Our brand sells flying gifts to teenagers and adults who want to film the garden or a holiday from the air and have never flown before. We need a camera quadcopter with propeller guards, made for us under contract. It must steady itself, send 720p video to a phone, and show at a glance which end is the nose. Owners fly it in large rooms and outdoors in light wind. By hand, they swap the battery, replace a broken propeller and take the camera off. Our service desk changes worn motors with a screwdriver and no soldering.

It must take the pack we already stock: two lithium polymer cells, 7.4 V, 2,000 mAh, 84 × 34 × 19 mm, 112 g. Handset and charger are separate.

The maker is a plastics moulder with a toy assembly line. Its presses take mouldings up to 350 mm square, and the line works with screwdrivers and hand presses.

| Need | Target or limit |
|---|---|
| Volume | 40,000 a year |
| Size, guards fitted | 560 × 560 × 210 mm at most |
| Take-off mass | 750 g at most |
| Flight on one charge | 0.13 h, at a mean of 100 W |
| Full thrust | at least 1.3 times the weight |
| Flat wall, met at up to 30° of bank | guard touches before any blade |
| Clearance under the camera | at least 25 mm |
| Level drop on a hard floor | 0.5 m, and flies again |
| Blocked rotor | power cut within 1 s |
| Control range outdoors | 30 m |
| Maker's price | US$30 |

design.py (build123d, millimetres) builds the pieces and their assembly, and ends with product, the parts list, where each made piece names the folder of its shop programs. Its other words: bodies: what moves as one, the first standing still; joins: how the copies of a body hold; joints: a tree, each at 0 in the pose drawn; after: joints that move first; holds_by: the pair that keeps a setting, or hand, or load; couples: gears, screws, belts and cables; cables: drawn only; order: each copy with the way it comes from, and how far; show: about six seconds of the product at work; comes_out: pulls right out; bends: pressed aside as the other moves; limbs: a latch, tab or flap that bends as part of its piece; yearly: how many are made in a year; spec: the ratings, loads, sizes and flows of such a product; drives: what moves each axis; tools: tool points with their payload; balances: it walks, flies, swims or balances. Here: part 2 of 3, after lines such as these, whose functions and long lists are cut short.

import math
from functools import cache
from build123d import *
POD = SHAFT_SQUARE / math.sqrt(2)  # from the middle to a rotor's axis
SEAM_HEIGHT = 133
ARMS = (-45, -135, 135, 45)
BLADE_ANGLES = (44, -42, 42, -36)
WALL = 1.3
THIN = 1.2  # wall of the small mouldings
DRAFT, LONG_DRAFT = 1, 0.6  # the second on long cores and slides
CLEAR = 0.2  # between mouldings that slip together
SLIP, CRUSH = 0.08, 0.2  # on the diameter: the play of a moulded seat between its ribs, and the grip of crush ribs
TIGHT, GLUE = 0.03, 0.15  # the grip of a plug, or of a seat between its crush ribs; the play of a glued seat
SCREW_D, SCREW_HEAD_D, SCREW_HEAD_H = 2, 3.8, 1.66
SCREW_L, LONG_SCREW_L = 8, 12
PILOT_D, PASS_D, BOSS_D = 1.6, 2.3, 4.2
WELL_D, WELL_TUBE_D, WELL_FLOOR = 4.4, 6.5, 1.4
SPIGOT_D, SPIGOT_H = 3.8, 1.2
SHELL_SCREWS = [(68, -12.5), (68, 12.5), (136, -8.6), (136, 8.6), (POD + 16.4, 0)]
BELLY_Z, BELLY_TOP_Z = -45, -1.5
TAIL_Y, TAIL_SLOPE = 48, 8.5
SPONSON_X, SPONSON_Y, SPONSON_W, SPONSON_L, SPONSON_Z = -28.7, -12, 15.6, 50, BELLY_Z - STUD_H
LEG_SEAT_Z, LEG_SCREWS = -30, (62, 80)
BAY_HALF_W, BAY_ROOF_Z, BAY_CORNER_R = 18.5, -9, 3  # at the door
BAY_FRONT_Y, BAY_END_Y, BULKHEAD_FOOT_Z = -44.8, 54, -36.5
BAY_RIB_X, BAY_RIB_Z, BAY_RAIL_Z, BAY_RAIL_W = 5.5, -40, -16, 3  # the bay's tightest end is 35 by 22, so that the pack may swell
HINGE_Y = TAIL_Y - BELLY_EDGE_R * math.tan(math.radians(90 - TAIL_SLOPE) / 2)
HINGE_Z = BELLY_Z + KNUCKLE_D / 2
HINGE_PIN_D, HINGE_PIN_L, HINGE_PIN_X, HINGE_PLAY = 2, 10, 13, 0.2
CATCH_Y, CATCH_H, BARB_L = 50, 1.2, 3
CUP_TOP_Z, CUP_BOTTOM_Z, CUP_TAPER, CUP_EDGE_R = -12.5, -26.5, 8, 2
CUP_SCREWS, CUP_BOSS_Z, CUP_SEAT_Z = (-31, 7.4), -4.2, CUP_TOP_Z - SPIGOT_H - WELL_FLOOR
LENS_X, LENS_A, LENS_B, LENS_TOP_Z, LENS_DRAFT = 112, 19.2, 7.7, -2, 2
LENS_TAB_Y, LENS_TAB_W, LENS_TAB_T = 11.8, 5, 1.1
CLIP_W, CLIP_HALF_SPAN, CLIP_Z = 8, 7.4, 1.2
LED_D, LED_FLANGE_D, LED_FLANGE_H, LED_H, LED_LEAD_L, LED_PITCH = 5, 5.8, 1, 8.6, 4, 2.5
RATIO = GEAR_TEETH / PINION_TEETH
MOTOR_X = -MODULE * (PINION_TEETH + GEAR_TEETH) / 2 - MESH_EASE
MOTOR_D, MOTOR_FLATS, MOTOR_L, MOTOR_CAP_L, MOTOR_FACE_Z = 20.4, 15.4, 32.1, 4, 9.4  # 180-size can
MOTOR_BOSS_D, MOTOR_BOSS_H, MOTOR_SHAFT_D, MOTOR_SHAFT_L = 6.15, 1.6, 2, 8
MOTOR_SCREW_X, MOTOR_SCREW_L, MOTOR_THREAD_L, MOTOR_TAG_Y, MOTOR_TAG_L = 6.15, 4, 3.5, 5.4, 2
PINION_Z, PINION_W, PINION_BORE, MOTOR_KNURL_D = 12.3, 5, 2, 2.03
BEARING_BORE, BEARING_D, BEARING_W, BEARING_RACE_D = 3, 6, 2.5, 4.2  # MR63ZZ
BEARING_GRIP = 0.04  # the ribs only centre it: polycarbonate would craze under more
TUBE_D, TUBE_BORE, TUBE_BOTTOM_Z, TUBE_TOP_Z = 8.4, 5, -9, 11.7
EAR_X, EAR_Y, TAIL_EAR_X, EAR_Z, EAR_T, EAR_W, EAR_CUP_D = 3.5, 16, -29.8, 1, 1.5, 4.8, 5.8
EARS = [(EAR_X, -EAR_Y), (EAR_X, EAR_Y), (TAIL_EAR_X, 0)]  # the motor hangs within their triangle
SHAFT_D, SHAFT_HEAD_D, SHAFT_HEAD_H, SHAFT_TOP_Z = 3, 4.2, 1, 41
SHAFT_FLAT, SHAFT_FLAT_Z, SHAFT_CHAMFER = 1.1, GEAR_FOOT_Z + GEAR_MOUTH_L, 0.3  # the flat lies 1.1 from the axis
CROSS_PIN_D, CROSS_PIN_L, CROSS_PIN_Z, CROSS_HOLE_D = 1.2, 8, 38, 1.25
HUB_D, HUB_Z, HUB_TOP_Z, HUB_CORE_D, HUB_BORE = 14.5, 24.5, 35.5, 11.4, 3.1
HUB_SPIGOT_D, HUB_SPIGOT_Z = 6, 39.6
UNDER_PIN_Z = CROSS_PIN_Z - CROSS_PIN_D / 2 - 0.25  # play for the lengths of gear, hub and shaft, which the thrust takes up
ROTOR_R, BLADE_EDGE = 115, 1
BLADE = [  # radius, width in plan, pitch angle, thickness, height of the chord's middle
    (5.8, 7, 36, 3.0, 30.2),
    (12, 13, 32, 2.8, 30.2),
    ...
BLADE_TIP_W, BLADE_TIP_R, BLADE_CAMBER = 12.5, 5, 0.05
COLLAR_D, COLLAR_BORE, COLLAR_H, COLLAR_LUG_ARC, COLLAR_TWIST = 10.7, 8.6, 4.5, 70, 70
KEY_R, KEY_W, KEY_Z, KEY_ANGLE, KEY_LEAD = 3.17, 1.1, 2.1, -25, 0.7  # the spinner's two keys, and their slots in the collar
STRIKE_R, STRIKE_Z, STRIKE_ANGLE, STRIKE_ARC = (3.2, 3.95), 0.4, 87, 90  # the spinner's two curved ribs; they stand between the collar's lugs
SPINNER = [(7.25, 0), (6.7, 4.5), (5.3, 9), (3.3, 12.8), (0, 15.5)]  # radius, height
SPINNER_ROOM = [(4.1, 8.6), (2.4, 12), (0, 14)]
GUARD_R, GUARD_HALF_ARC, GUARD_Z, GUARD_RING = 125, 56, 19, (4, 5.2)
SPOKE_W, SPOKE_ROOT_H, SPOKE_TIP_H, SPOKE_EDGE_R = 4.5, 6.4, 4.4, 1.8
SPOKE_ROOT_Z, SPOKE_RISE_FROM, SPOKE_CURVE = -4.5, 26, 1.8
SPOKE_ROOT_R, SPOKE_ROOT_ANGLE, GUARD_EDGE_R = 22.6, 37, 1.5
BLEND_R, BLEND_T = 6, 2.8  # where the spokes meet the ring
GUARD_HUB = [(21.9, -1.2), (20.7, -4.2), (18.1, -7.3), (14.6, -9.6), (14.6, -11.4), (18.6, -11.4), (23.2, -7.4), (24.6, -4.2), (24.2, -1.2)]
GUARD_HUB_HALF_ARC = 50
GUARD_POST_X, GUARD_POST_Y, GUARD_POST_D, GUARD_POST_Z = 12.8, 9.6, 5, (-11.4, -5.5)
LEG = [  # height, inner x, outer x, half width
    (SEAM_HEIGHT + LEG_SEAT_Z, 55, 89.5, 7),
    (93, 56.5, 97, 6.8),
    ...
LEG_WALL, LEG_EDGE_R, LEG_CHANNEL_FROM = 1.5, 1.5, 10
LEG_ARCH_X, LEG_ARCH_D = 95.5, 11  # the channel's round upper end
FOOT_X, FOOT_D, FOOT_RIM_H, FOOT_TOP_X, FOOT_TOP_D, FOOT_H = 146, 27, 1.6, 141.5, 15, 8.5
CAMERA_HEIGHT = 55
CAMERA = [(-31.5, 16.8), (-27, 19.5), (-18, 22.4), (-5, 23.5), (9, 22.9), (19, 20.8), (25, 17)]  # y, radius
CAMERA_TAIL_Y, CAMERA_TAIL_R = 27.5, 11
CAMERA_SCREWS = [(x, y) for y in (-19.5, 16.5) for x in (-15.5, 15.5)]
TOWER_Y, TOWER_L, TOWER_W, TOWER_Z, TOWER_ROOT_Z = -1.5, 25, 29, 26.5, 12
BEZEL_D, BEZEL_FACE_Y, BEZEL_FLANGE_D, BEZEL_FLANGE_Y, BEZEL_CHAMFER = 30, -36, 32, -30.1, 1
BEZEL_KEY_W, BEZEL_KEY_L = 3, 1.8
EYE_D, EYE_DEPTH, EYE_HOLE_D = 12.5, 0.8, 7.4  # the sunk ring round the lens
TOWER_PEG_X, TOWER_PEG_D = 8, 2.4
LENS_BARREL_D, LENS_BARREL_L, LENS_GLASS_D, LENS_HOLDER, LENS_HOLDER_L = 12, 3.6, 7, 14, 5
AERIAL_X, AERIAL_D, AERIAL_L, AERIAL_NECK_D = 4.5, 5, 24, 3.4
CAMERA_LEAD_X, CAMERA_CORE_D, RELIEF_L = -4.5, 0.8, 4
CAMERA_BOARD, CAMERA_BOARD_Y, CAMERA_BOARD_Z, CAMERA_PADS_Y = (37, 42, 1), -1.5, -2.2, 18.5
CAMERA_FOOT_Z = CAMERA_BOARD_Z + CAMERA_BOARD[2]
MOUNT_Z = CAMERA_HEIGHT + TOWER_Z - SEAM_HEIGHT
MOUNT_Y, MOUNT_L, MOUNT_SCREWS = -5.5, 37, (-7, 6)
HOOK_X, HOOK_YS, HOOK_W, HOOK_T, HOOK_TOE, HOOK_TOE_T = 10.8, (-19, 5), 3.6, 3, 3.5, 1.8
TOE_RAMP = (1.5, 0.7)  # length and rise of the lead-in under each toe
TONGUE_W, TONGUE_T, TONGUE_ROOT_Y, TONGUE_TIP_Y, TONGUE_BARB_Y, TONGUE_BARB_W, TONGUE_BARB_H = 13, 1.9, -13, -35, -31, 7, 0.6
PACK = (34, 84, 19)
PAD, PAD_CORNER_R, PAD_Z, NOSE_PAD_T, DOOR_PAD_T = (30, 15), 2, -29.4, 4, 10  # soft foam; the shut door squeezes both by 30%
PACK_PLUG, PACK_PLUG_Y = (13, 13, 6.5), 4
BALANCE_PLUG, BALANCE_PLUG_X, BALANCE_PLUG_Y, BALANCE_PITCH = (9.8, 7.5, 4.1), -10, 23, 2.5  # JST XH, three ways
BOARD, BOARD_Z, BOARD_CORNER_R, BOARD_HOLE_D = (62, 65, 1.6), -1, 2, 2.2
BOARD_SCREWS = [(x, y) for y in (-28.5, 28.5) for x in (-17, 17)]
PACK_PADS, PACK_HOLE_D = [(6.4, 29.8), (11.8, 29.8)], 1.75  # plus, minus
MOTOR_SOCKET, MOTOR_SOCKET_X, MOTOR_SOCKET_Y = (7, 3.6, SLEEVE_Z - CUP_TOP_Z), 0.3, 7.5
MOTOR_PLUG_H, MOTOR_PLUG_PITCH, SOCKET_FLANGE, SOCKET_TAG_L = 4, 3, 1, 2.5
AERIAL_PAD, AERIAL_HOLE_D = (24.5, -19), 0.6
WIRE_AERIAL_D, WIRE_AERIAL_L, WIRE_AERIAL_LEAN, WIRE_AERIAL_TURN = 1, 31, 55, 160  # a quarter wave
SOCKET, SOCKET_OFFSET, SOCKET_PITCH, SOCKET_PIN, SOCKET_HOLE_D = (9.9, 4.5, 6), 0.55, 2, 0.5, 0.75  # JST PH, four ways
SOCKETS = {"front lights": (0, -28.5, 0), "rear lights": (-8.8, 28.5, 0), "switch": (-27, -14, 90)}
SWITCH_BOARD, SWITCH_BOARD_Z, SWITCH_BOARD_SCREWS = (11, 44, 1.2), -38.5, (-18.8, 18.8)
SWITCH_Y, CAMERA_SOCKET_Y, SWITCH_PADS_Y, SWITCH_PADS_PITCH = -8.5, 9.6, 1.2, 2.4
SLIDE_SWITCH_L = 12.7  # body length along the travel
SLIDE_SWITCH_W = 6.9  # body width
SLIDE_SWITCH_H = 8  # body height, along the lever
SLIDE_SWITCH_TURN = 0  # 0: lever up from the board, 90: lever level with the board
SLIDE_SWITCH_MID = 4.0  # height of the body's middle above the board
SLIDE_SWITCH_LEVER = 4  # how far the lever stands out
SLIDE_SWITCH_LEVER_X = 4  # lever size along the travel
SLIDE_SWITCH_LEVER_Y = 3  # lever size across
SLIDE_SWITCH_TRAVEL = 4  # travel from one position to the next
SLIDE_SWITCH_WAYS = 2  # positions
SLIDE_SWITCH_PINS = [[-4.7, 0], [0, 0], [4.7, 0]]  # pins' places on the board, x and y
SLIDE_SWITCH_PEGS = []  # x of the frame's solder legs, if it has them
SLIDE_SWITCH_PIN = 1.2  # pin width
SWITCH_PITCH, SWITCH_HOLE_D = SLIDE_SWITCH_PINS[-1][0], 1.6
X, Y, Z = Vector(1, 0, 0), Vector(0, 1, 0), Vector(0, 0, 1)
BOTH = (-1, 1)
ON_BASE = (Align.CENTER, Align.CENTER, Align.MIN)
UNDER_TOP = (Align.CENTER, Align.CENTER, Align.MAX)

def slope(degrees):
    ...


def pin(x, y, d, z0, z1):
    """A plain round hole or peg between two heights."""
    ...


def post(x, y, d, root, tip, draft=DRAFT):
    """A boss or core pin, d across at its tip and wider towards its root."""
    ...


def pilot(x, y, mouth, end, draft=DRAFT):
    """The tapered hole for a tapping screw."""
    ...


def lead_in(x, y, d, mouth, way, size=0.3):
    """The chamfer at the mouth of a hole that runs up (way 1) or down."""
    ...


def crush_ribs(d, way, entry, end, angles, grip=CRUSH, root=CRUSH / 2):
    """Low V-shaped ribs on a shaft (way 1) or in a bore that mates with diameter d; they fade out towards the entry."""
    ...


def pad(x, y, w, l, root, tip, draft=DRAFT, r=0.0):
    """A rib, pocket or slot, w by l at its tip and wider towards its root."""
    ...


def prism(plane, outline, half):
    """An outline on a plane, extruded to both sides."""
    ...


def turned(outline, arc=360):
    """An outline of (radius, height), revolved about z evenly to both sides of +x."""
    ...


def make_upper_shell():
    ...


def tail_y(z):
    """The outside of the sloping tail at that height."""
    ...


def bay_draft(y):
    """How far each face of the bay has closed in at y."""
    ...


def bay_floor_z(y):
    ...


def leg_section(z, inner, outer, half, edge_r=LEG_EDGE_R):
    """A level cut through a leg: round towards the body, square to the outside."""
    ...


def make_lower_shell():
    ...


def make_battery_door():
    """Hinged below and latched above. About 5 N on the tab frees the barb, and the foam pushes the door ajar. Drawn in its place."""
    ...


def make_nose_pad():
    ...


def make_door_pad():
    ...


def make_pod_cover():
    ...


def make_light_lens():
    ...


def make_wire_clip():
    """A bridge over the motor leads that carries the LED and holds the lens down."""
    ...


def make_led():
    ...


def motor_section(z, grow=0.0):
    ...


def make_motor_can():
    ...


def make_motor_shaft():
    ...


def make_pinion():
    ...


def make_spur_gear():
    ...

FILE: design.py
def make_rotor_shaft():
    """Hardened; the head carries the rotor's thrust into the lower bearing."""
    r, head = SHAFT_D / 2, TUBE_BOTTOM_Z - SHAFT_HEAD_H
    with BuildPart() as shaft:
        add(turned([(0, head), (SHAFT_HEAD_D / 2 - 0.2, head), (SHAFT_HEAD_D / 2, head + 0.2), (SHAFT_HEAD_D / 2, TUBE_BOTTOM_Z), (r, TUBE_BOTTOM_Z),
                    (r, SHAFT_TOP_Z - SHAFT_CHAMFER), (r - SHAFT_CHAMFER, SHAFT_TOP_Z), (0, SHAFT_TOP_Z)]))
        with Locations((SHAFT_FLAT, 0, SHAFT_FLAT_Z)):
            Box(SHAFT_D, SHAFT_D, SHAFT_TOP_Z, align=(Align.MIN, Align.CENTER, Align.MIN), mode=Mode.SUBTRACT)
        with Locations(Plane.YZ):
            with Locations((0, CROSS_PIN_Z)):
                Hole(CROSS_HOLE_D / 2, SHAFT_D)
    return shaft.part


def make_bearing_inner_ring():
    with BuildPart() as ring:
        Cylinder(BEARING_RACE_D / 2, BEARING_W, align=ON_BASE)
        Hole(BEARING_BORE / 2)
    return ring.part


def make_bearing_outer_ring():
    """With its shields, which lie back from the faces."""
    race, lip, edge = BEARING_RACE_D / 2 + 0.03, BEARING_D / 2 - 0.5, 0.15
    with BuildPart() as ring:
        add(turned([(race, edge), (lip, edge), (lip, 0), (BEARING_D / 2 - edge, 0), (BEARING_D / 2, edge), (BEARING_D / 2, BEARING_W - edge),
                    (BEARING_D / 2 - edge, BEARING_W), (lip, BEARING_W), (lip, BEARING_W - edge), (race, BEARING_W - edge)]))
    return ring.part


def motor_pocket():
    with BuildPart() as pocket:
        loft([motor_section(EAR_Z, CLEAR + 0.05), motor_section(MOTOR_FACE_Z, CLEAR / 2)], ruled=True)
    return Pos(MOTOR_X, 0) * pocket.part


def tube_bore():
    """Seats for two MR63 bearings, each with a lead-in and a shoulder, against which the shaft's head and the gear keep them."""
    seat, waist = (BEARING_D + SLIP) / 2, TUBE_BORE / 2
    return turned([(0, TUBE_BOTTOM_Z), (seat + 0.3, TUBE_BOTTOM_Z), (seat, TUBE_BOTTOM_Z + 0.3), (seat, TUBE_BOTTOM_Z + BEARING_W), (waist + 0.05, TUBE_BOTTOM_Z + BEARING_W),
                   (waist - 0.1, EAR_Z), (waist, TUBE_TOP_Z - BEARING_W), (seat, TUBE_TOP_Z - BEARING_W), (seat, TUBE_TOP_Z - 0.3), (seat + 0.3, TUBE_TOP_Z), (0, TUBE_TOP_Z)])


def make_motor_holder():
    """Three ears carry it, each with a cup for the spigot of a boss in the upper shell."""
    deck, rim = MOTOR_FACE_Z + WALL, EAR_Z + EAR_T + SPIGOT_H - 0.1
    ear_angle, ear_reach = math.degrees(math.atan2(EAR_Y, EAR_X)), math.hypot(EAR_X, EAR_Y)
    with BuildPart() as holder:
        add([post(0, 0, TUBE_D, EAR_Z, end) for end in (TUBE_BOTTOM_Z, TUBE_TOP_Z)])
        loft([Pos(MOTOR_X, 0) * motor_section(z, grow) for z, grow in ((EAR_Z, THIN + 0.25), (deck, THIN + 0.1))], ruled=True)
        add(pad(MOTOR_X / 3, 0, 4, 5, EAR_Z, deck))  # ties the ring to the tube
        for s in BOTH:
            with BuildSketch(Plane.XY.offset(EAR_Z)):
                with Locations((EAR_X / 2, s * EAR_Y / 2)):
                    SlotCenterToCenter(ear_reach, EAR_W, rotation=s * ear_angle)
            extrude(amount=EAR_T)
            gusset_end = ear_reach - BOSS_D / 2 - 0.3
            gusset = prism(Plane.XZ, [(0, EAR_Z), (gusset_end, EAR_Z), (gusset_end, EAR_Z + EAR_T), (TUBE_D / 2 - 1, deck), (0, deck)], THIN)
            add(Rot(0, 0, s * ear_angle) * (gusset & pad(0, 0, 3 * ear_reach, THIN - 0.2, EAR_Z, deck)))
        add(pad((MOTOR_X + TAIL_EAR_X) / 2, 0, MOTOR_X - TAIL_EAR_X, EAR_W, EAR_Z, rim))
        add([post(x, y, EAR_CUP_D, EAR_Z, rim) for x, y in EARS])
        add([motor_pocket(), tube_bore()], mode=Mode.SUBTRACT)
        add([cut for x, y in EARS for cut in (pin(x, y, SPIGOT_D + CLEAR, EAR_Z + EAR_T, rim), lead_in(x, y, SPIGOT_D + CLEAR, rim, -1, 0.2))], mode=Mode.SUBTRACT)
        for mouth, inward in ((TUBE_BOTTOM_Z, 1), (TUBE_TOP_Z, -1)):
            add(crush_ribs(BEARING_D, -1, mouth + inward * 0.35, mouth + inward * BEARING_W, range(0, 360, 60), BEARING_GRIP))
        with Locations((MOTOR_X, 0, deck)):
            Hole(MOTOR_BOSS_D / 2 + 0.05, 2 * WALL)  # centres the motor, and so sets the mesh
            with GridLocations(2 * MOTOR_SCREW_X, 0, 2, 1):
                Hole(PASS_D / 2, 2 * WALL)
        with Locations(*[(x, y, EAR_Z) for x, y in EARS]):
            Hole(PASS_D / 2, 2 * EAR_T)
    return holder.part


# ---------------------------------------------------------------- Propeller, lock and spinner

def blade_rows():
    return [*BLADE, (ROTOR_R + 0.2, BLADE_TIP_W, *BLADE[-1][2:])]


def camber_line(row, sense, u):
    """The point at u across a blade, from its trailing edge (0) to its leading edge (1)."""
    r, width, pitch, _, z = row
    across = (u - 0.5) * width
    return Vector(r, sense * across, z + across * slope(pitch) + BLADE_CAMBER * width * (4 * u * (1 - u) - 0.5))


def blade(sense):
    sections = []
    for row in blade_rows():
        sides = []
        for side in BOTH:
            shares = (0, 0.3, 0.6, 0.85, 1)
            swell = (0, 0.7, 1, 0.75, 0)
            sides.append([camber_line(row, sense, u) + Z * side * (BLADE_EDGE + (row[3] - BLADE_EDGE) * k) / 2 for u, k in zip(shares, swell)])
        under, over = sides
        sections.append(Wire([Edge.make_spline(under, parameters=shares), Edge.make_line(under[-1], over[-1]),
                              Edge.make_spline(over, parameters=shares), Edge.make_line(over[0], under[0])]))
    return Solid.make_loft(sections)


def hub_room():
    """The hub is cored from below, round its bore."""
    return turned([(HUB_SPIGOT_D / 2 - 0.1, HUB_Z), (HUB_CORE_D / 2 + 0.1, HUB_Z), (HUB_CORE_D / 2 - 0.1, HUB_TOP_Z - 1.5), (HUB_SPIGOT_D / 2 + 0.1, HUB_TOP_Z - 1.5)])


@cache
def propeller(sense):
    with BuildPart() as prop:
        with PolarLocations(0, 2):
            add(blade(sense))
        with BuildSketch():  # rounds the tips
            RectangleRounded(2 * ROTOR_R, BLADE[-1][1] + 0.2, BLADE_TIP_R)
            Rectangle(2 * (ROTOR_R - BLADE_TIP_R) + 1.6, ROTOR_R)
        extrude(amount=2 * HUB_TOP_Z, mode=Mode.INTERSECT)
        add([post(0, 0, HUB_D, HUB_Z, HUB_TOP_Z, 1.5), post(0, 0, HUB_SPIGOT_D - 0.06, HUB_TOP_Z, HUB_SPIGOT_Z)])
        land, r = CROSS_PIN_Z - CROSS_PIN_D, HUB_BORE / 2
        mouth = r + (land - HUB_Z) * slope(LONG_DRAFT)
        add([hub_room(), turned([(0, HUB_Z), (mouth + 0.3, HUB_Z), (mouth, HUB_Z + 0.3), (r, land), (r, HUB_SPIGOT_Z), (0, HUB_SPIGOT_Z)])], mode=Mode.SUBTRACT)
        add(crush_ribs(SHAFT_D, -1, HUB_Z + 0.4, land, (60, 120, 240, 300), TIGHT, mouth - SHAFT_D / 2 + 0.05))  # centre it on the shaft, clear of the flat
        with Locations((0, 0, UNDER_PIN_Z)):  # the cross pin drives in this slot
            Box(HUB_D, CROSS_PIN_D + CLEAR, HUB_D, align=ON_BASE, mode=Mode.SUBTRACT)
    return prop.part


def make_propeller_a():
    """Turns clockwise."""
    return propeller(-1)


def make_propeller_b():
    """Turns anticlockwise."""
    return propeller(1)


def make_lock_collar():
    """Drops over the cross pin, and is twisted until its lugs lie under the pin's ends. Two slots in its rim take the spinner's keys.."""
    under_pin, top, grip, r = UNDER_PIN_Z, HUB_TOP_Z + COLLAR_H, (HUB_SPIGOT_D + CLEAR) / 2 + 0.03, (COLLAR_D + TIGHT) / 2
    stop_arc = 20
    pin_arc = math.degrees(math.asin(CROSS_PIN_D / 2 / grip)) + 1
    with BuildPart() as collar:
        add(turned([(COLLAR_BORE / 2, HUB_TOP_Z), (r, HUB_TOP_Z), (r, top - 1.6), (r - 0.15, top), (COLLAR_BORE / 2 + 0.03, top)]))
        add(crush_ribs(COLLAR_D, 1, top - 1.6, HUB_TOP_Z, range(KEY_ANGLE + 30, KEY_ANGLE + 390, 60)))
        lug = turned([(grip, HUB_TOP_Z), (COLLAR_D / 2 - 0.5, HUB_TOP_Z), (COLLAR_D / 2 - 0.5, under_pin), (grip, under_pin)], COLLAR_LUG_ARC)
        stop = turned([(grip + 0.1, under_pin), (COLLAR_D / 2 - 0.5, under_pin), (COLLAR_D / 2 - 0.5, top - 1), (grip + 0.1, top - 1)], stop_arc)
        with PolarLocations(0, 2):
            add(Rot(0, 0, pin_arc + stop_arc - COLLAR_LUG_ARC / 2) * lug)
            add(Rot(0, 0, pin_arc + stop_arc / 2) * stop)
        half = (KEY_W + CLEAR) / 2
        flank = [(half, HUB_TOP_Z + KEY_Z - 0.3), (half + 0.05, top - KEY_LEAD), (half + 0.05 + KEY_LEAD, top)]
        with PolarLocations(r, 2, KEY_ANGLE):
            add(prism(Plane.YZ, flank + [(-y, z) for y, z in reversed(flank)], 1.5), mode=Mode.SUBTRACT)
    return collar.part


def make_spinner():
    """Its keys ride on the collar's rim until they find the slots; only then does it go on to the ribs.
    They stand behind the cross pin, so that the collar can't twist back. If the collar was never twisted,
    two curved ribs strike the pin and keep the spinner off."""
    seat = COLLAR_D / 2
    key = prism(Plane.XZ, [(KEY_R, KEY_Z), (seat + 0.5, KEY_Z), (seat + 0.5, COLLAR_H + 0.3), (seat - 0.7, 9), (KEY_R - 0.18, 12)], KEY_W)
    inner, outer = STRIKE_R
    striker = turned([(inner, STRIKE_Z), (outer, STRIKE_Z), (outer + 0.12, 10), (inner - 0.15, 11.9)], STRIKE_ARC)
    with BuildPart() as spinner:
        with BuildSketch(Plane.XZ):
            with BuildLine():
                Spline(*SPINNER, tangents=[(-0.06, 1), (-1, 0.25)])
                Line(SPINNER[-1], SPINNER_ROOM[-1])
                Spline((seat - 0.05, COLLAR_H + 0.1), *SPINNER_ROOM)
                Polyline((seat - 0.05, COLLAR_H + 0.1), (seat, 2.9), (seat, 0.4), (seat + 0.3, 0), SPINNER[0])
            make_face()
        revolve(axis=Axis.Z)
        with PolarLocations(0, 2, KEY_ANGLE):
            add(key & pad(0, 0, 2 * COLLAR_D, KEY_W, SPINNER[-1][1], KEY_Z))
        with PolarLocations(0, 2, STRIKE_ANGLE):
            add(striker)
    return spinner.part


# ---------------------------------------------------------------- Guard

def spoke_z(r):
    """The height of a spoke's middle at that radius."""
    share = min(max((r - SPOKE_RISE_FROM) / (GUARD_R - SPOKE_RISE_FROM), 0), 1)
    return SPOKE_ROOT_Z + (GUARD_Z - SPOKE_ROOT_Z) * share ** SPOKE_CURVE


def spoke_ends(side):
    return Vector(SPOKE_ROOT_R, 0).rotate(Axis.Z, side * SPOKE_ROOT_ANGLE), Vector(GUARD_R, 0).rotate(Axis.Z, side * (GUARD_HALF_ARC - 1.4))


def spoke(side):
    """The middle spoke (0), or one of those that end the ring."""
    root, end = spoke_ends(side)
    way = (end - root).normalized()
    with BuildPart() as bar:
        for k in range(9):
            at = root + (end - root) * (k / 8)
            with BuildSketch(Plane(at + Z * spoke_z(at.length), x_dir=Z.cross(way), z_dir=way)):
                RectangleRounded(SPOKE_W, SPOKE_ROOT_H + (SPOKE_TIP_H - SPOKE_ROOT_H) * k / 8, SPOKE_EDGE_R)
        loft()
    return bar.part


def spoke_blends(side):
    """The webs that round the two outer corners of one window of the guard."""
    (root, end), (middle_root, middle_end) = spoke_ends(side), spoke_ends(0)
    radii = (GUARD_R - 2.5 * BLEND_R, GUARD_R + 1)
    heights = (spoke_z(radii[0]), GUARD_Z + 0.2)
    with BuildPart() as webs:
        with BuildSketch() as corners:
            with BuildLine():
                Polyline(middle_end, middle_root, root, end)
                RadiusArc(end, middle_end, side * GUARD_R)
            window = make_face()
            opening = offset(window, -BLEND_T / 2, mode=Mode.PRIVATE)
            add(opening.face().fillet_2d(BLEND_R, [v for v in opening.vertices() if Vector(v).length > radii[0]]), mode=Mode.SUBTRACT)
        extrude(corners.sketch, 2 * GUARD_Z, dir=Z)
        band = [(r, z - BLEND_T / 2) for r, z in zip(radii, heights)]
        add(turned(band + [(r, z + BLEND_T) for r, z in reversed(band)], 180), mode=Mode.INTERSECT)
    return webs.part


def guard_hub():
    """The saddle that lies under the pod; its ends lean in towards the top."""
    with BuildPart() as hub:
        add(turned(GUARD_HUB, 2 * GUARD_HUB_HALF_ARC + 10))
        for s in BOTH:
            end = Plane((0, 0, SPOKE_ROOT_Z), z_dir=Vector(0, s, slope(3)).rotate(Axis.Z, s * GUARD_HUB_HALF_ARC))
            split(bisect_by=end, keep=Keep.BOTTOM)
    return hub.part


def make_guard():
    with BuildPart() as guard:
        with BuildSketch(Plane.XZ.rotated((0, 0, -GUARD_HALF_ARC))):
            with Locations((GUARD_R, GUARD_Z)):
                RectangleRounded(*GUARD_RING, GUARD_EDGE_R)
        revolve(axis=Axis.Z, revolution_arc=2 * GUARD_HALF_ARC)
        fillet([edge for end in guard.faces().sort_by(Axis.X)[:2] for edge in end.edges()], GUARD_EDGE_R - 0.3)
        add(guard_hub())
        add([spoke(side) for side in (-1, 0, 1)])
        add([spoke_blends(side) for side in BOTH])
        add([post(GUARD_POST_X, s * GUARD_POST_Y, GUARD_POST_D, *GUARD_POST_Z) for s in BOTH])
        add([post(GUARD_POST_X, s * GUARD_POST_Y, PASS_D - 0.1, *reversed(GUARD_POST_Z)) for s in BOTH], mode=Mode.SUBTRACT)
    return guard.part


# ---------------------------------------------------------------- Leg

@cache
def leg_body():
    with BuildPart() as leg:
        loft([leg_section(*row) for row in LEG])
        for z, x, d in ((FOOT_RIM_H, FOOT_X, FOOT_D), (FOOT_H / 2, (FOOT_X + FOOT_TOP_X) / 2 + 0.4, (FOOT_D + FOOT_TOP_D) / 2 + 2), (FOOT_H, FOOT_TOP_X, FOOT_TOP_D)):
            with BuildSketch(Plane((x, 0, z))):
                Circle(d / 2)
        loft()
        with Locations((FOOT_X, 0)):
            Cylinder(FOOT_D / 2, FOOT_RIM_H, align=ON_BASE)
    return leg.part


@cache
def leg_channel():
    """The hollow root and the channel down the outside, which one slide forms from above."""
    top, reach = LEG[0][0], FOOT_X + FOOT_D
    rows = []
    for k, (z, inner, _, half) in enumerate(LEG):
        above, below = LEG[max(k - 1, 0)], LEG[min(k + 1, len(LEG) - 1)]
        lean = (below[1] - above[1]) / (above[0] - below[0])
        rows.append((z, inner + LEG_WALL * math.hypot(1, lean), reach, half - LEG_WALL))
    with BuildPart() as channel:
        loft([leg_section(*row) for row in rows])
        split(bisect_by=Plane.XY.offset(LEG_CHANNEL_FROM))
        web = post(LEG_ARCH_X, 0, LEG_ARCH_D + 2 * LEG_WALL + 1, LEG_CHANNEL_FROM * 5, top, LONG_DRAFT).split(Plane.YZ.offset(LEG_ARCH_X), Keep.BOTTOM)
        arch = post(LEG_ARCH_X, 0, LEG_ARCH_D, top + 1, LEG_CHANNEL_FROM * 5, LONG_DRAFT)
        add([web - arch, *(post(x, 0, WELL_TUBE_D, LEG_CHANNEL_FROM * 5, top, LONG_DRAFT) for x in LEG_SCREWS)], mode=Mode.SUBTRACT)
    return channel.part


def leg_wells():
    top = LEG[0][0]
    return [feature for x in LEG_SCREWS for feature in (post(x, 0, WELL_D, LEG_CHANNEL_FROM * 5, top - WELL_FLOOR, LONG_DRAFT), pin(x, 0, PASS_D, top - 2 * WELL_FLOOR, top))]


def foot_hollow():
    with BuildPart() as hollow:
        for z, x, d in ((0, FOOT_X, FOOT_D - 2.5 * LEG_WALL), (FOOT_H - LEG_WALL, FOOT_TOP_X + 0.5, FOOT_TOP_D - 2 * LEG_WALL)):
            with BuildSketch(Plane((x, 0, z))):
                Circle(d / 2)
        loft()
    return hollow.part


def make_leg():
    with BuildPart() as leg:
        add(leg_body())
        add(leg_channel(), mode=Mode.SUBTRACT)
        add([*leg_wells(), foot_hollow()], mode=Mode.SUBTRACT)
    return leg.part


# ---------------------------------------------------------------- Camera

@cache
def barrel(side, wall=0.0):
    """The upper (1) or lower half of the camera's barrel, or of the room inside it."""
    line = [Vector(r, y) for y, r in CAMERA] + [Vector(CAMERA_TAIL_R, CAMERA_TAIL_Y - 0.5)]
    ways = [(line[min(k + 1, len(line) - 1)] - line[max(k - 1, 0)]).normalized() for k in range(len(line))]
    line = [p + Z.cross(way) * wall for p, way in zip(line, ways)]
    front, mouth = CAMERA[0][0] + wall, BEZEL_D / 2 - 1
    if wall:
        line[0] = Vector(BEZEL_FLANGE_D / 2 + CLEAR, front)
    with BuildPart() as half:
        with BuildSketch(Plane.XY):
            with BuildLine():
                Spline(*line)
                Polyline(line[-1], (0, CAMERA_TAIL_Y - wall), (0, front - 0.15), (mouth, front - 0.15), line[0])
            make_face()
        revolve(axis=Axis.Y, revolution_arc=-180 * side)
    return half.part


def along_camera(x, d, y0, y1):
    return Solid.make_cylinder(d / 2, y1 - y0, Plane((x, y0, 0), z_dir=Y))


def camera_ports():
    """Half-round notches for the bezel, the aerial and the lead."""
    return [along_camera(0, BEZEL_D + CLEAR, BEZEL_FACE_Y, BEZEL_FLANGE_Y),
            *(along_camera(x, AERIAL_NECK_D + 0.1, CAMERA_TAIL_Y - 3, CAMERA_TAIL_Y + 1) for x in (AERIAL_X, CAMERA_LEAD_X))]


def bezel_rib():
    """The rib behind the bezel's flange."""
    y = BEZEL_FLANGE_Y + THIN + 0.05
    return turned([(BEZEL_D / 2 - 0.5, y + 0.15), (BEZEL_D, y - 0.5), (BEZEL_D, y + 1.8), (BEZEL_D / 2 - 0.5, y + 1.1)]).rotate(Axis.X, -90)


def tower(wall=0.0):
    return pad(0, TOWER_Y, TOWER_W - 2 * wall, TOWER_L - 2 * wall, TOWER_ROOT_Z, TOWER_Z - wall, 4, 3 - wall)


def camera_top_body():
    with BuildPart() as body:
        add(barrel(1))
        add(tower())
        add([post(s * TOWER_PEG_X, TOWER_Y, TOWER_PEG_D, TOWER_Z, TOWER_Z + THIN, 3) for s in BOTH])  # locate the mount
    return body.part


def camera_top_room():
    with BuildPart() as room:
        add(barrel(1, THIN))
        add(tower(THIN))
        add([bezel_rib(), *(post(x, y, WELL_TUBE_D, TOWER_Z, CAMERA_FOOT_Z) for x, y in CAMERA_SCREWS),
             *(post(0, y, BOSS_D, TOWER_Z + 1, TOWER_Z - SCREW_L - 0.5) for y in MOUNT_SCREWS)], mode=Mode.SUBTRACT)
    return room.part


def camera_top_feet():
    """The ends of the screw tubes, which press the board on to the bosses below."""
    return [post(x, y, WELL_TUBE_D - 0.1, WELL_FLOOR, CAMERA_FOOT_Z) for x, y in CAMERA_SCREWS]


def camera_top_holes():
    return [*(feature for x, y in CAMERA_SCREWS for feature in (post(x, y, WELL_D, TOWER_Z, CAMERA_FOOT_Z + WELL_FLOOR), pin(x, y, PASS_D, CAMERA_FOOT_Z, 1))),
            *(pilot(0, y, TOWER_Z + 0.2, TOWER_Z - SCREW_L + 0.5) for y in MOUNT_SCREWS)]


def make_camera_top():
    with BuildPart() as top:
        add(camera_top_body())
        add(camera_top_room(), mode=Mode.SUBTRACT)
        add(camera_top_feet())
        add(camera_top_holes() + camera_ports(), mode=Mode.SUBTRACT)
    return top.part


def camera_bottom_room():
    with BuildPart() as room:
        add(barrel(-1, THIN))
        keyway = pad(0, BEZEL_FLANGE_Y + 2 * THIN, BEZEL_KEY_W + 0.1, 4 * THIN, 0, -TOWER_Z, 0.5)
        add([*bezel_rib().cut(keyway).solids(), *(post(x, y, BOSS_D, -TOWER_Z, CAMERA_BOARD_Z) for x, y in CAMERA_SCREWS)], mode=Mode.SUBTRACT)
        add([pilot(x, y, CAMERA_BOARD_Z + 0.2, CAMERA_BOARD_Z - SCREW_L) for x, y in CAMERA_SCREWS])
    return room.part


def make_camera_bottom():
    with BuildPart() as bottom:
        add(barrel(-1))
        add(camera_bottom_room(), mode=Mode.SUBTRACT)
        add(camera_ports(), mode=Mode.SUBTRACT)
    return bottom.part


def make_bezel():
    """Along z, face up; its flange is trapped between the halves of the camera."""
    face, r, bore = BEZEL_FLANGE_Y + THIN - BEZEL_FACE_Y, BEZEL_D / 2, (LENS_BARREL_D + GLUE) / 2
    eye = face - EYE_DEPTH
    sleeve = eye - THIN - LENS_BARREL_L + CLEAR
    with BuildPart() as bezel:
        add(turned([(r - THIN, 0), (BEZEL_FLANGE_D / 2, 0), (BEZEL_FLANGE_D / 2, THIN), (r, THIN), (r - 0.1, face - BEZEL_CHAMFER), (r - 0.1 - BEZEL_CHAMFER, face),
                    (EYE_D / 2 + 0.2, face), (EYE_D / 2, eye), (EYE_HOLE_D / 2 + 0.6, eye), (EYE_HOLE_D / 2, eye - 0.6), (EYE_HOLE_D / 2, eye - THIN),
                    (bore, eye - THIN), (bore, sleeve + 0.4), (bore + 0.3, sleeve), (bore + THIN, sleeve), (bore + THIN + 0.1, face - THIN),
                    (r - THIN - 0.8, face - THIN), (r - THIN - 0.1, face - THIN - 0.7)]))
        add(pad(0, -r, BEZEL_KEY_W, THIN + 0.2, 0, -BEZEL_KEY_L))  # keeps the camera module from turning
    return bezel.part


def make_camera_module():
    """Along z, lens up, from the face of its holder."""
    barrel_l = LENS_BARREL_L
    with BuildPart() as module:
        Box(LENS_HOLDER, LENS_HOLDER, LENS_HOLDER_L, align=UNDER_TOP)
        Cylinder(LENS_BARREL_D / 2, barrel_l, align=ON_BASE)
        add(turned([(0, barrel_l - 0.3), (LENS_GLASS_D / 2 - 1.5, barrel_l - 0.5), (LENS_GLASS_D / 2, barrel_l - 1.2), (LENS_GLASS_D / 2 + 0.8, barrel_l), (0, barrel_l)]), mode=Mode.SUBTRACT)
    return module.part


def make_aerial():
    """Along z, from the outside of the wall in which its neck is trapped."""
    r, neck = AERIAL_D / 2, THIN + 0.6
    with BuildPart() as aerial:
        add(turned([(0, -neck - 1), (r, -neck - 1), (r, -neck), (AERIAL_NECK_D / 2, -neck), (AERIAL_NECK_D / 2, 0), (r, 0), (r, AERIAL_L), (0, AERIAL_L)]))
        fillet(aerial.edges().group_by(Axis.Z)[-1], r - 0.5)
    return aerial.part


def make_lead_relief():
    """Moulded on to the camera's lead, and trapped in the wall like the aerial."""
    r, neck = AERIAL_D / 2, THIN + 0.6
    with BuildPart() as relief:
        add(turned([(0, -neck - 1), (r, -neck - 1), (r, -neck), (AERIAL_NECK_D / 2, -neck), (AERIAL_NECK_D / 2, 0), (r, 0), (AERIAL_NECK_D / 2, RELIEF_L), (0, RELIEF_L)]))
        Box(3 * CAMERA_CORE_D, CAMERA_CORE_D, 3 * RELIEF_L, mode=Mode.SUBTRACT)
    return relief.part


def hook_windows():
    """Ways through the mount's floor, for the steel that forms the hooks' toes and the ramps under them."""
    (run, rise), windows = TOE_RAMP, []
    for y in HOOK_YS:
        sole, tip = bay_floor_z(y), y + HOOK_T / 2 + HOOK_TOE
        over = prism(Plane.YZ, [(y, sole), (tip - run, sole), (tip + run, sole + 2 * rise), (y, sole + 2 * rise)], TOWER_W)
        windows += [pad(s * HOOK_X, y + (HOOK_T + HOOK_TOE + 0.3) / 2, HOOK_W + 0.3, HOOK_TOE + 0.3, MOUNT_Z - 1, sole + 1.5 * rise, 0.5) - over for s in BOTH]
    return windows


def make_camera_mount():
    """Its hooks pass up through the belly and slide to the rear, until the tongue's barb snaps in. Drawn in its place."""
    floor, slit = MOUNT_Z + WALL, 1
    with BuildPart() as mount:
        add(pad(0, MOUNT_Y, TOWER_W, MOUNT_L, MOUNT_Z, BELLY_Z - CLEAR, r=3))
        add(pad(0, MOUNT_Y, TOWER_W - 2 * THIN - 0.2, MOUNT_L - 2 * THIN - 0.2, BELLY_Z, floor, r=3 - THIN), mode=Mode.SUBTRACT)
        add(pad(0, TONGUE_ROOT_Y - MOUNT_L / 2, TONGUE_W + 2 * slit, MOUNT_L, BELLY_Z + 1, MOUNT_Z), mode=Mode.SUBTRACT)
        with BuildSketch(Plane.XY.offset(MOUNT_Z)) as tongue:
            with Locations((0, TONGUE_ROOT_Y + slit)):
                Rectangle(TONGUE_W, TONGUE_ROOT_Y + slit - TONGUE_TIP_Y, align=(Align.CENTER, Align.MAX))
            fillet(tongue.vertices().group_by(Axis.Y)[0], 2)
        extrude(amount=TONGUE_T)
        tip = BELLY_Z + TONGUE_BARB_H
        barb = prism(Plane.YZ, [(TONGUE_BARB_Y - 0.07, floor), (TONGUE_BARB_Y + BARB_L - 0.5, floor), (TONGUE_BARB_Y + BARB_L - 0.6, BELLY_Z - 0.3),
                                (TONGUE_BARB_Y + 0.6, tip), (TONGUE_BARB_Y, tip)], TONGUE_BARB_W)
        add(barb & pad(0, TONGUE_BARB_Y, TONGUE_BARB_W - 0.2, 4 * BARB_L, floor, tip))
        for y in HOOK_YS:
            top = bay_floor_z(y) + HOOK_TOE_T
            for s in BOTH:
                add(pad(s * HOOK_X, y, HOOK_W - 0.1, HOOK_T - 0.1, floor, top))
                add(pad(s * HOOK_X, y + HOOK_TOE / 2, HOOK_W - 0.1, HOOK_T + HOOK_TOE - 0.1, bay_floor_z(y), top))
        add(hook_windows(), mode=Mode.SUBTRACT)
        add([pin(0, y, PASS_D, MOUNT_Z, floor) for y in MOUNT_SCREWS], mode=Mode.SUBTRACT)
        add([pin(s * TOWER_PEG_X, TOWER_Y, TOWER_PEG_D + CLEAR + 0.05, MOUNT_Z, floor) for s in BOTH], mode=Mode.SUBTRACT)
    return mount.part


# ---------------------------------------------------------------- Boards and bought parts

def socket_pins(x, y, turn):
    return [(x + p.X, y + p.Y) for p in (Vector((k - 1.5) * SOCKET_PITCH, 0).rotate(Axis.Z, turn) for k in range(4))]


def bare_board(size, holes):
    with BuildPart() as board:
        with BuildSketch():
            RectangleRounded(size[0], size[1], BOARD_CORNER_R)
            for d, places in holes:
                with Locations(*places):
                    Circle(d / 2, mode=Mode.SUBTRACT)
        extrude(amount=size[2])
    return board.part

def make_main_board():
    return bare_board(BOARD, [(BOARD_HOLE_D, BOARD_SCREWS), (PACK_HOLE_D, PACK_PADS), (AERIAL_HOLE_D, [AERIAL_PAD]),
                              *((SOCKET_HOLE_D, socket_pins(*place)) for place in SOCKETS.values())])


def make_switch_board():
    return bare_board(SWITCH_BOARD, [(BOARD_HOLE_D, [(0, y) for y in SWITCH_BOARD_SCREWS]), (SOCKET_HOLE_D, socket_pins(0, CAMERA_SOCKET_Y, 90)),
                                     (SWITCH_HOLE_D, [(0, SWITCH_Y + k * SWITCH_PITCH) for k in (-1, 0, 1)])])


def make_camera_board():
    return bare_board(CAMERA_BOARD, [(BOARD_HOLE_D, [(x, y - CAMERA_BOARD_Y) for x, y in CAMERA_SCREWS])])


def make_wire_aerial():
    """The receiver's aerial; it stands in its pad, and is bent over to clear the shell."""
    stub, bend_r = 2, 3
    with BuildPart() as aerial:
        with BuildLine(Plane.XZ):
            foot = Line((0, 0), (0, stub))
            bend = JernArc(foot @ 1, (0, 1), bend_r, -WIRE_AERIAL_LEAN)
            PolarLine(bend @ 1, WIRE_AERIAL_L - stub - bend.length, 90 - WIRE_AERIAL_LEAN)
        with BuildSketch():
            Circle(WIRE_AERIAL_D / 2)
        sweep()
        Cylinder(AERIAL_HOLE_D / 2 - 0.1, BOARD[2] + 1, align=UNDER_TOP)  # the bared core
    return aerial.part


def make_socket():
    w, d, h = SOCKET
    with BuildPart() as socket:
        with Locations((0, -SOCKET_OFFSET, h)):
            Box(w, d, h, align=UNDER_TOP)
            Box(w - 1, d - 1, h - 1.5, align=UNDER_TOP, mode=Mode.SUBTRACT)
            with Locations((0, d / 2)):
                Box(2, 2, h - 1.5, align=UNDER_TOP, mode=Mode.SUBTRACT)  # keyway
        with Locations(*socket_pins(0, 0, 0)):
            Box(SOCKET_PIN, SOCKET_PIN, 3.4, align=UNDER_TOP)
    return socket.part


def make_plug():
    """Drawn as it sits in its socket."""
    w, d, h = SOCKET
    with BuildPart() as plug:
        with Locations((0, -SOCKET_OFFSET, 1.5)):
            Box(w - 1 + TIGHT, d - 1, h - 1.5, align=ON_BASE)
            with Locations((0, d / 2 - 0.5)):
                Box(1.8, 1, h - 1.5, align=ON_BASE)  # key
        with Locations((0, -SOCKET_OFFSET, h)):
            Box(w, d, 2.5, align=ON_BASE)
    return plug.part


def motor_plug_nose(grip):
    """Two bevelled corners let it in one way round only."""
    w, d, h = MOTOR_SOCKET
    with BuildPart() as nose:
        with BuildSketch() as section:
            Rectangle(w - 1 + grip, d - 1)
            chamfer(section.vertices().group_by(Axis.Y)[-1], 0.8)
        extrude(amount=h - 1)
    return nose.part


def make_motor_socket():
    """Along z, from its mouth. Its flange rests on the sleeve in the pod's floor."""
    w, d, h = MOTOR_SOCKET
    with BuildPart() as socket:
        Box(w, d, h, align=ON_BASE)
        with Locations((0, 0, h)):
            Box(w + 2 * SOCKET_FLANGE, d, SOCKET_FLANGE, align=ON_BASE)
            with GridLocations(MOTOR_PLUG_PITCH, 0, 2, 1):
                Box(1.4, 0.4, SOCKET_FLANGE + SOCKET_TAG_L, align=ON_BASE)  # solder tags
        add(motor_plug_nose(0), mode=Mode.SUBTRACT)
    return socket.part


def make_motor_plug():
    """On the motor's own short leads; drawn as it sits in its socket."""
    with BuildPart() as plug:
        Box(*MOTOR_SOCKET[:2], MOTOR_PLUG_H, align=UNDER_TOP)
        add(motor_plug_nose(TIGHT))
    return plug.part


def make_slide_switch_body():
    run = SLIDE_SWITCH_TRAVEL * (SLIDE_SWITCH_WAYS - 1)
    with BuildPart() as body:
        with Locations(Location((0, 0, SLIDE_SWITCH_MID), (SLIDE_SWITCH_TURN, 0, 0))):
            Box(SLIDE_SWITCH_L - 0.4, SLIDE_SWITCH_W - 0.4, SLIDE_SWITCH_H)  # base
            with Locations((0, 0, 0.4)):
                Box(SLIDE_SWITCH_L, SLIDE_SWITCH_W, SLIDE_SWITCH_H - 0.8)  # steel frame folded round it
            with Locations((0, 0, SLIDE_SWITCH_H / 2)):
                Box(SLIDE_SWITCH_LEVER_X + run + 0.2, SLIDE_SWITCH_LEVER_Y + 0.2, 2, mode=Mode.SUBTRACT)
        with Locations(*[(x, y, -1.2) for x, y in SLIDE_SWITCH_PINS]):
            Box(SLIDE_SWITCH_PIN, 0.4, 4)
        for x in SLIDE_SWITCH_PEGS:
            with Locations((x, 0, -1)):
                Box(0.3, 1.1, 4)
    return body.part


def make_slide_switch_lever():
    with BuildPart() as lever:  # drawn at the -x end of its travel
        with Locations(Location((-SLIDE_SWITCH_TRAVEL * (SLIDE_SWITCH_WAYS - 1) / 2, 0, SLIDE_SWITCH_MID), (SLIDE_SWITCH_TURN, 0, 0))):
            with Locations((0, 0, SLIDE_SWITCH_H / 2 - 0.95)):
                Box(SLIDE_SWITCH_LEVER_X, SLIDE_SWITCH_LEVER_Y, SLIDE_SWITCH_LEVER + 0.95, align=(Align.CENTER, Align.CENTER, Align.MIN))
    return lever.part


def make_battery():
    with BuildPart() as pack:
        Box(*PACK, align=ON_BASE)
        fillet(pack.edges(), 2)
    return pack.part


def make_battery_plug():
    """One half of the keyed two-pole pair; two alike mate face to face at y = 0."""
    w, l, h = PACK_PLUG
    with BuildPart() as plug:
        Box(w, l, h, align=(Align.CENTER, Align.MIN, Align.MIN))
        fillet(plug.edges().filter_by(Axis.Y), h / 2 - 0.8)
        add(Solid.make_cylinder(2, 8, Plane((w / 4, 0, h / 2), z_dir=-Y)))
        add(Solid.make_cylinder(2 - TIGHT / 4, 8.5, Plane((-w / 4, 0, h / 2), z_dir=Y)), mode=Mode.SUBTRACT)
    return plug.part


def make_balance_plug():
    """For the charger; in flight it lies on the pack."""
    with BuildPart() as plug:
        Box(*BALANCE_PLUG, align=ON_BASE)
        with Locations((0, -BALANCE_PLUG[1] / 2, BALANCE_PLUG[2] / 2)):
            with GridLocations(BALANCE_PITCH, 0, 3, 1):
                Box(1, BALANCE_PLUG[1], 1, mode=Mode.SUBTRACT)
    return plug.part


def pan_head_screw(head_d, head_h, length, point_d, point_l):
    r = SCREW_D / 2
    with BuildPart() as screw:
        add(turned([(0, -length), (point_d / 2, -length), (r, point_l - length), (r, 0), (head_d / 2, 0), (head_d / 2, head_h / 2), (head_d * 0.33, head_h), (0, head_h)]))
        with Locations((0, 0, head_h)):
            with PolarLocations(0, 2, angular_range=180):
                Box(head_d / 2, 0.45, head_h * 0.55, align=UNDER_TOP, mode=Mode.SUBTRACT)
    return screw.part


def make_screw():
    return pan_head_screw(SCREW_HEAD_D, SCREW_HEAD_H, SCREW_L, 0.4, 1.6)


def make_guard_screw():
    return pan_head_screw(SCREW_HEAD_D, SCREW_HEAD_H, LONG_SCREW_L, 0.4, 1.6)


def make_leg_screw():
    return pan_head_screw(SCREW_HEAD_D, SCREW_HEAD_H, LONG_SCREW_L, 0.4, 1.6)


def make_motor_screw():
    return pan_head_screw(4, 1.6, MOTOR_SCREW_L, 1.5, 0.25)


def dowel(d, length):
    with BuildPart() as rod:
        Cylinder(d / 2, length, align=ON_BASE)
        chamfer(rod.edges().filter_by(GeomType.CIRCLE), d / 10)
    return rod.part


def make_cross_pin():
    return dowel(CROSS_PIN_D, CROSS_PIN_L)


def make_hinge_pin():
    """The door turns on its smooth half; the knurled half bites into the shell."""
    with BuildPart() as rod:
        add(dowel(HINGE_PIN_D, HINGE_PIN_L))
        add(crush_ribs(HINGE_PIN_D, 1, BAY_HALF_W - HINGE_PIN_X, HINGE_PIN_L - 0.3, range(0, 360, 45)))
    return rod.part


# ---------------------------------------------------------------- Places

SEAM = Pos(0, 0, SEAM_HEIGHT)
FLIP = Rot(180, 0, 0)
FORWARD = Rot(90, 0, 0)  # z to the nose
ARM_AT = [SEAM * Rot(0, 0, angle) for angle in ARMS]
POD_AT = [arm * Pos(POD, 0, 0) for arm in ARM_AT]
ROTOR_AT = [pod * Rot(0, 0, blade_angle - angle) for pod, blade_angle, angle in zip(POD_AT, BLADE_ANGLES, ARMS)]
MOTOR_AT = [pod * Pos(MOTOR_X, 0, MOTOR_FACE_Z) for pod in POD_AT]
PINION_AT = [pod * Pos(MOTOR_X, 0, PINION_Z) * Rot(0, 0, 180 - RATIO * (blade_angle - angle)) for pod, blade_angle, angle in zip(POD_AT, BLADE_ANGLES, ARMS)]
BEARING_AT = [pod * Pos(0, 0, z) for z in (TUBE_BOTTOM_Z, TUBE_TOP_Z - BEARING_W) for pod in POD_AT]
MOTOR_SOCKET_AT = [pod * Pos(MOTOR_SOCKET_X, MOTOR_SOCKET_Y, CUP_TOP_Z) for pod in POD_AT]
LED_AT = [arm * Pos(LENS_X, 0, CLIP_Z + THIN + LED_FLANGE_H) * FLIP * Rot(0, 0, 90) for arm in ARM_AT]
CAMERA_AT = Pos(0, 0, CAMERA_HEIGHT)
BEZEL_AT = CAMERA_AT * Pos(0, BEZEL_FLANGE_Y + THIN, 0) * FORWARD
MODULE_AT = CAMERA_AT * Pos(0, BEZEL_FACE_Y + EYE_DEPTH + THIN + LENS_BARREL_L, 0) * FORWARD
AERIAL_AT = CAMERA_AT * Pos(AERIAL_X, CAMERA_TAIL_Y, 0) * Rot(-90, 0, 0)
CAMERA_BOARD_AT = CAMERA_AT * Pos(0, CAMERA_BOARD_Y, CAMERA_BOARD_Z)
BOARD_AT = SEAM * Pos(0, 0, BOARD_Z)
SWITCH_BOARD_AT = SEAM * Pos(SPONSON_X, SPONSON_Y, SWITCH_BOARD_Z + SWITCH_BOARD[2]) * Rot(0, 180, 0)  # parts downward
SWITCH_AT = SWITCH_BOARD_AT * Pos(0, SWITCH_Y, SWITCH_BOARD[2]) * Rot(0, 0, 90)
SOCKET_AT = [*(BOARD_AT * Pos(x, y, BOARD[2]) * Rot(0, 0, turn) for x, y, turn in SOCKETS.values()),
             SWITCH_BOARD_AT * Pos(0, CAMERA_SOCKET_Y, SWITCH_BOARD[2]) * Rot(0, 0, 90)]
PACK_AT = SEAM * Pos(0, 0, BAY_RIB_Z + bay_draft(0)) * Rot(-LONG_DRAFT, 0, 0)
NOSE_PAD_AT = SEAM * Pos(0, BAY_FRONT_Y, PAD_Z) * Rot(-90, 0, 0)
DOOR_PAD_AT = SEAM * Pos(0, tail_y(PAD_Z) - WALL, PAD_Z) * Rot(90 - TAIL_SLOPE, 0, 0)
PACK_PLUG_AT = [PACK_AT * Pos(0, PACK_PLUG_Y, PACK[2]) * Rot(0, 0, turn) for turn in (0, 180)]
BALANCE_PLUG_AT = PACK_AT * Pos(BALANCE_PLUG_X, BALANCE_PLUG_Y, PACK[2])
SCREW_AT = {
    "holders": [pod * Pos(x, y, EAR_Z) * FLIP for pod in POD_AT for x, y in EARS],
    "clips": [arm * Pos(LENS_X, s * LENS_TAB_Y, LENS_TOP_Z + THIN) for arm in ARM_AT for s in BOTH],
    "switch board": [SWITCH_BOARD_AT * Pos(0, y, 0) * FLIP for y in SWITCH_BOARD_SCREWS],
    "main board": [BOARD_AT * Pos(x, y, BOARD[2]) for x, y in BOARD_SCREWS],
    "shells": [arm * Pos(x, y, -SPIGOT_H - WELL_FLOOR) * FLIP for arm in ARM_AT for x, y in SHELL_SCREWS],
    "pod covers": [pod * Pos(x, 0, CUP_SEAT_Z) * FLIP for pod in POD_AT for x in CUP_SCREWS],
    "camera": [CAMERA_AT * Pos(x, y, CAMERA_FOOT_Z + WELL_FLOOR) for x, y in CAMERA_SCREWS],
    "mount": [SEAM * Pos(0, y, MOUNT_Z + WALL) for y in MOUNT_SCREWS],
}

if __name__ == "__main__":
    screw, motor_screw, guard_screw, leg_screw = make_screw(), make_motor_screw(), make_guard_screw(), make_leg_screw()
    holder, motor_can, motor_shaft, pinion = make_motor_holder(), make_motor_can(), make_motor_shaft(), make_pinion()
    inner_ring, outer_ring, shaft, gear = make_bearing_inner_ring(), make_bearing_outer_ring(), make_rotor_shaft(), make_spur_gear()
    prop_a, prop_b, cross_pin, collar, spinner = make_propeller_a(), make_propeller_b(), make_cross_pin(), make_lock_collar(), make_spinner()
    cover, guard, leg, lens, clip, led = make_pod_cover(), make_guard(), make_leg(), make_light_lens(), make_wire_clip(), make_led()
    hinge_pin, socket, plug, battery_plug = make_hinge_pin(), make_socket(), make_plug(), make_battery_plug()
    motor_socket, motor_plug = make_motor_socket(), make_motor_plug()
    assembly = Compound(children=[
        SEAM * make_lower_shell(),  # Lower shell-1
        SEAM * make_upper_shell(),  # Upper shell-1
        SEAM * make_battery_door(),  # Battery door-1
        DOOR_PAD_AT * make_door_pad(),  # Door pad-1
        NOSE_PAD_AT * make_nose_pad(),  # Nose pad-1
        *[SEAM * Pos(s * HINGE_PIN_X, HINGE_Y, HINGE_Z) * Rot(0, s * 90, 0) * hinge_pin for s in BOTH],  # Hinge pin
        *[pod * holder for pod in POD_AT],  # Motor holder
        *[place * motor_can for place in MOTOR_AT],  # Motor
        *[place * motor_shaft for place in MOTOR_AT],  # Motor shaft
        *[place * Pos(s * MOTOR_SCREW_X, 0, WALL) * motor_screw for place in MOTOR_AT for s in BOTH],  # Motor screw
        *[place * motor_socket for place in MOTOR_SOCKET_AT],  # Motor socket
        *[place * motor_plug for place in MOTOR_SOCKET_AT],  # Motor plug
        *[place * pinion for place in PINION_AT],  # Pinion
        *[place * outer_ring for place in BEARING_AT],  # Bearing outer ring
        *[place * inner_ring for place in BEARING_AT],  # Bearing inner ring
        *[rotor * shaft for rotor in ROTOR_AT],  # Rotor shaft
        *[rotor * gear for rotor in ROTOR_AT],  # Spur gear
        ROTOR_AT[0] * prop_a,  # Black propeller A-1
        ROTOR_AT[1] * prop_b,  # Black propeller B-1
        ROTOR_AT[2] * prop_a,  # Yellow propeller A-1
        ROTOR_AT[3] * prop_b,  # Yellow propeller B-1
        *[rotor * Pos(-CROSS_PIN_L / 2, 0, CROSS_PIN_Z) * Rot(0, 90, 0) * cross_pin for rotor in ROTOR_AT],  # Cross pin
        *[rotor * collar for rotor in ROTOR_AT],  # Lock collar
        *[rotor * Pos(0, 0, HUB_TOP_Z) * spinner for rotor in ROTOR_AT],  # Spinner
        *[pod * cover for pod in POD_AT],  # Pod cover
        *[pod * guard for pod in POD_AT[:2]],  # Yellow guard
        *[pod * guard for pod in POD_AT[2:]],  # Black guard
        *[pod * Pos(GUARD_POST_X, s * GUARD_POST_Y, GUARD_POST_Z[0]) * FLIP * guard_screw for pod in POD_AT for s in BOTH],  # Guard screw
        *[Rot(0, 0, angle) * leg for angle in ARMS],  # Leg
        *[arm * Pos(x, 0, LEG_SEAT_Z - WELL_FLOOR) * FLIP * leg_screw for arm in ARM_AT for x in LEG_SCREWS],  # Leg screw
        *[arm * Pos(LENS_X, 0, 0) * lens for arm in ARM_AT[:2]],  # Red lens
        *[arm * Pos(LENS_X, 0, 0) * lens for arm in ARM_AT[2:]],  # Green lens
        *[arm * Pos(LENS_X, 0, 0) * clip for arm in ARM_AT],  # Wire clip
        *[place * led for place in LED_AT[:2]],  # Red LED
        *[place * led for place in LED_AT[2:]],  # Green LED
        BOARD_AT * make_main_board(),  # Main board-1
        BOARD_AT * Pos(*AERIAL_PAD, BOARD[2]) * Rot(0, 0, WIRE_AERIAL_TURN) * make_wire_aerial(),  # Wire aerial-1
        SWITCH_BOARD_AT * make_switch_board(),  # Switch board-1
        SWITCH_AT * make_slide_switch_body(),  # Power switch-1
        SWITCH_AT * make_slide_switch_lever(),  # Power switch lever-1
        *[place * socket for place in SOCKET_AT],  # Socket
        *[place * plug for place in SOCKET_AT],  # Plug
        PACK_AT * make_battery(),  # Battery-1
        *[place * battery_plug for place in PACK_PLUG_AT],  # Battery plug
        BALANCE_PLUG_AT * make_balance_plug(),  # Balance plug-1
        SEAM * make_camera_mount(),  # Camera mount-1
        CAMERA_AT * make_camera_top(),  # Camera top-1
        CAMERA_AT * make_camera_bottom(),  # Camera bottom-1
        BEZEL_AT * make_bezel(),  # Bezel-1
        MODULE_AT * make_camera_module(),  # Camera module-1
        CAMERA_BOARD_AT * make_camera_board(),  # Camera board-1
        AERIAL_AT * make_aerial(),  # Aerial-1
        Pos(CAMERA_LEAD_X - AERIAL_X, 0) * AERIAL_AT * make_lead_relief(),  # Lead relief-1
        *[place * screw for places in SCREW_AT.values() for place in places],  # Screw
    ])


# ---------------------------------------------------------------- Product

def at(place, x=0.0, y=0.0, z=0.0):
    return [round(v, 3) for v in (place * Pos(x, y, z)).position]


def way(place, x=0.0, y=0.0, z=0.0):
    return [round(v, 4) for v in ((place * Pos(x, y, z)).position - place.position).normalized()]


def copies(name, *numbers):
    return [f"{name}-{n}" for n in numbers]


def screws(group):
    """The names of the tapping screws that hold that group."""
    before = sum(len(SCREW_AT[name]) for name in list(SCREW_AT)[:list(SCREW_AT).index(group)])
    return copies("Screw", *range(before + 1, before + len(SCREW_AT[group]) + 1))


def put(names, source=None, travel=30, **more):
    return {"put": [names] if isinstance(names, str) else names, **({"from": source, "travel": travel} if source else {}), **more}


def moulded(folder, material, finish):
    return {"folder": folder, "material": material, "finish": finish}


UP, DOWN, AFT = [0, 0, 1], [0, 0, -1], [0, 1, 0]
FOUR = (1, 2, 3, 4)
WHITE, BLACK, YELLOW = "#f3f2f0 plastic", "#17181c plastic", "#ffd60a plastic"
PROPELLERS = ["Black propeller A-1", "Black propeller B-1", "Yellow propeller A-1", "Yellow propeller B-1"]
GUARDS = copies("Yellow guard", 1, 2) + copies("Black guard", 1, 2)
LENSES = copies("Red lens", 1, 2) + copies("Green lens", 1, 2)
LEDS = copies("Red LED", 1, 2) + copies("Green LED", 1, 2)
MOTOR_NAME = "brushed DC motor 180, 7.4 V, 38000 rpm, 5.5 A, knurled shaft"
BEARING_NAME = "ball bearing MR63ZZ 3 x 6 x 2.5"
SWITCH_NAME = "slide switch SPDT, 12.7 x 6.9, 4 mm travel, lever 4"

# The motor's figures are estimates: 38000 rpm free at 7.4 V gives 1.83 mN m an ampere; with leads and MOSFET it has 0.28 ohm.
# With a thrust coefficient of 0.11 and a figure of merit of 0.55, a rotor hovers at 3900 rpm with 28 mN m, and at 5000 rpm
# takes 46 mN m (5.5 A) and lifts 2.6 N, so that four lift 1.6 times the weight.
TORQUE_PER_AMP, IDLE_AMPS, RATED_AMPS, GEAR_EFFICIENCY, FULL_RPM = 0.00183, 0.45, 3.6, 0.85, 5000


def rotor_torque(amps):
    return round((amps - IDLE_AMPS) * TORQUE_PER_AMP * RATIO * GEAR_EFFICIENCY, 3)


def drive_steps(k):
    """One drive, built aside. The shaft's head stands on the anvil, and a sleeve on both rings pushes each bearing home, so that no force passes through the balls."""
    return {"group": f"drive {k}", "steps": [
        put(f"Motor holder-{k}"),
        {"group": f"shaft {k}", "steps": [put(f"Rotor shaft-{k}"), put([f"Bearing outer ring-{k}", f"Bearing inner ring-{k}"], UP, 60)]},
        put(f"@shaft {k}", DOWN, 60),
        put([f"Bearing outer ring-{k + 4}", f"Bearing inner ring-{k + 4}"], UP, 40),
        {"group": f"motor {k}", "steps": [put([f"Motor-{k}", f"Motor shaft-{k}"]), put(f"Pinion-{k}", UP, 10)]},
        put(f"@motor {k}", DOWN),
        put(copies("Motor screw", 2 * k - 1, 2 * k), UP, 15),
        put(f"Spur gear-{k}", UP, 40),
    ]}
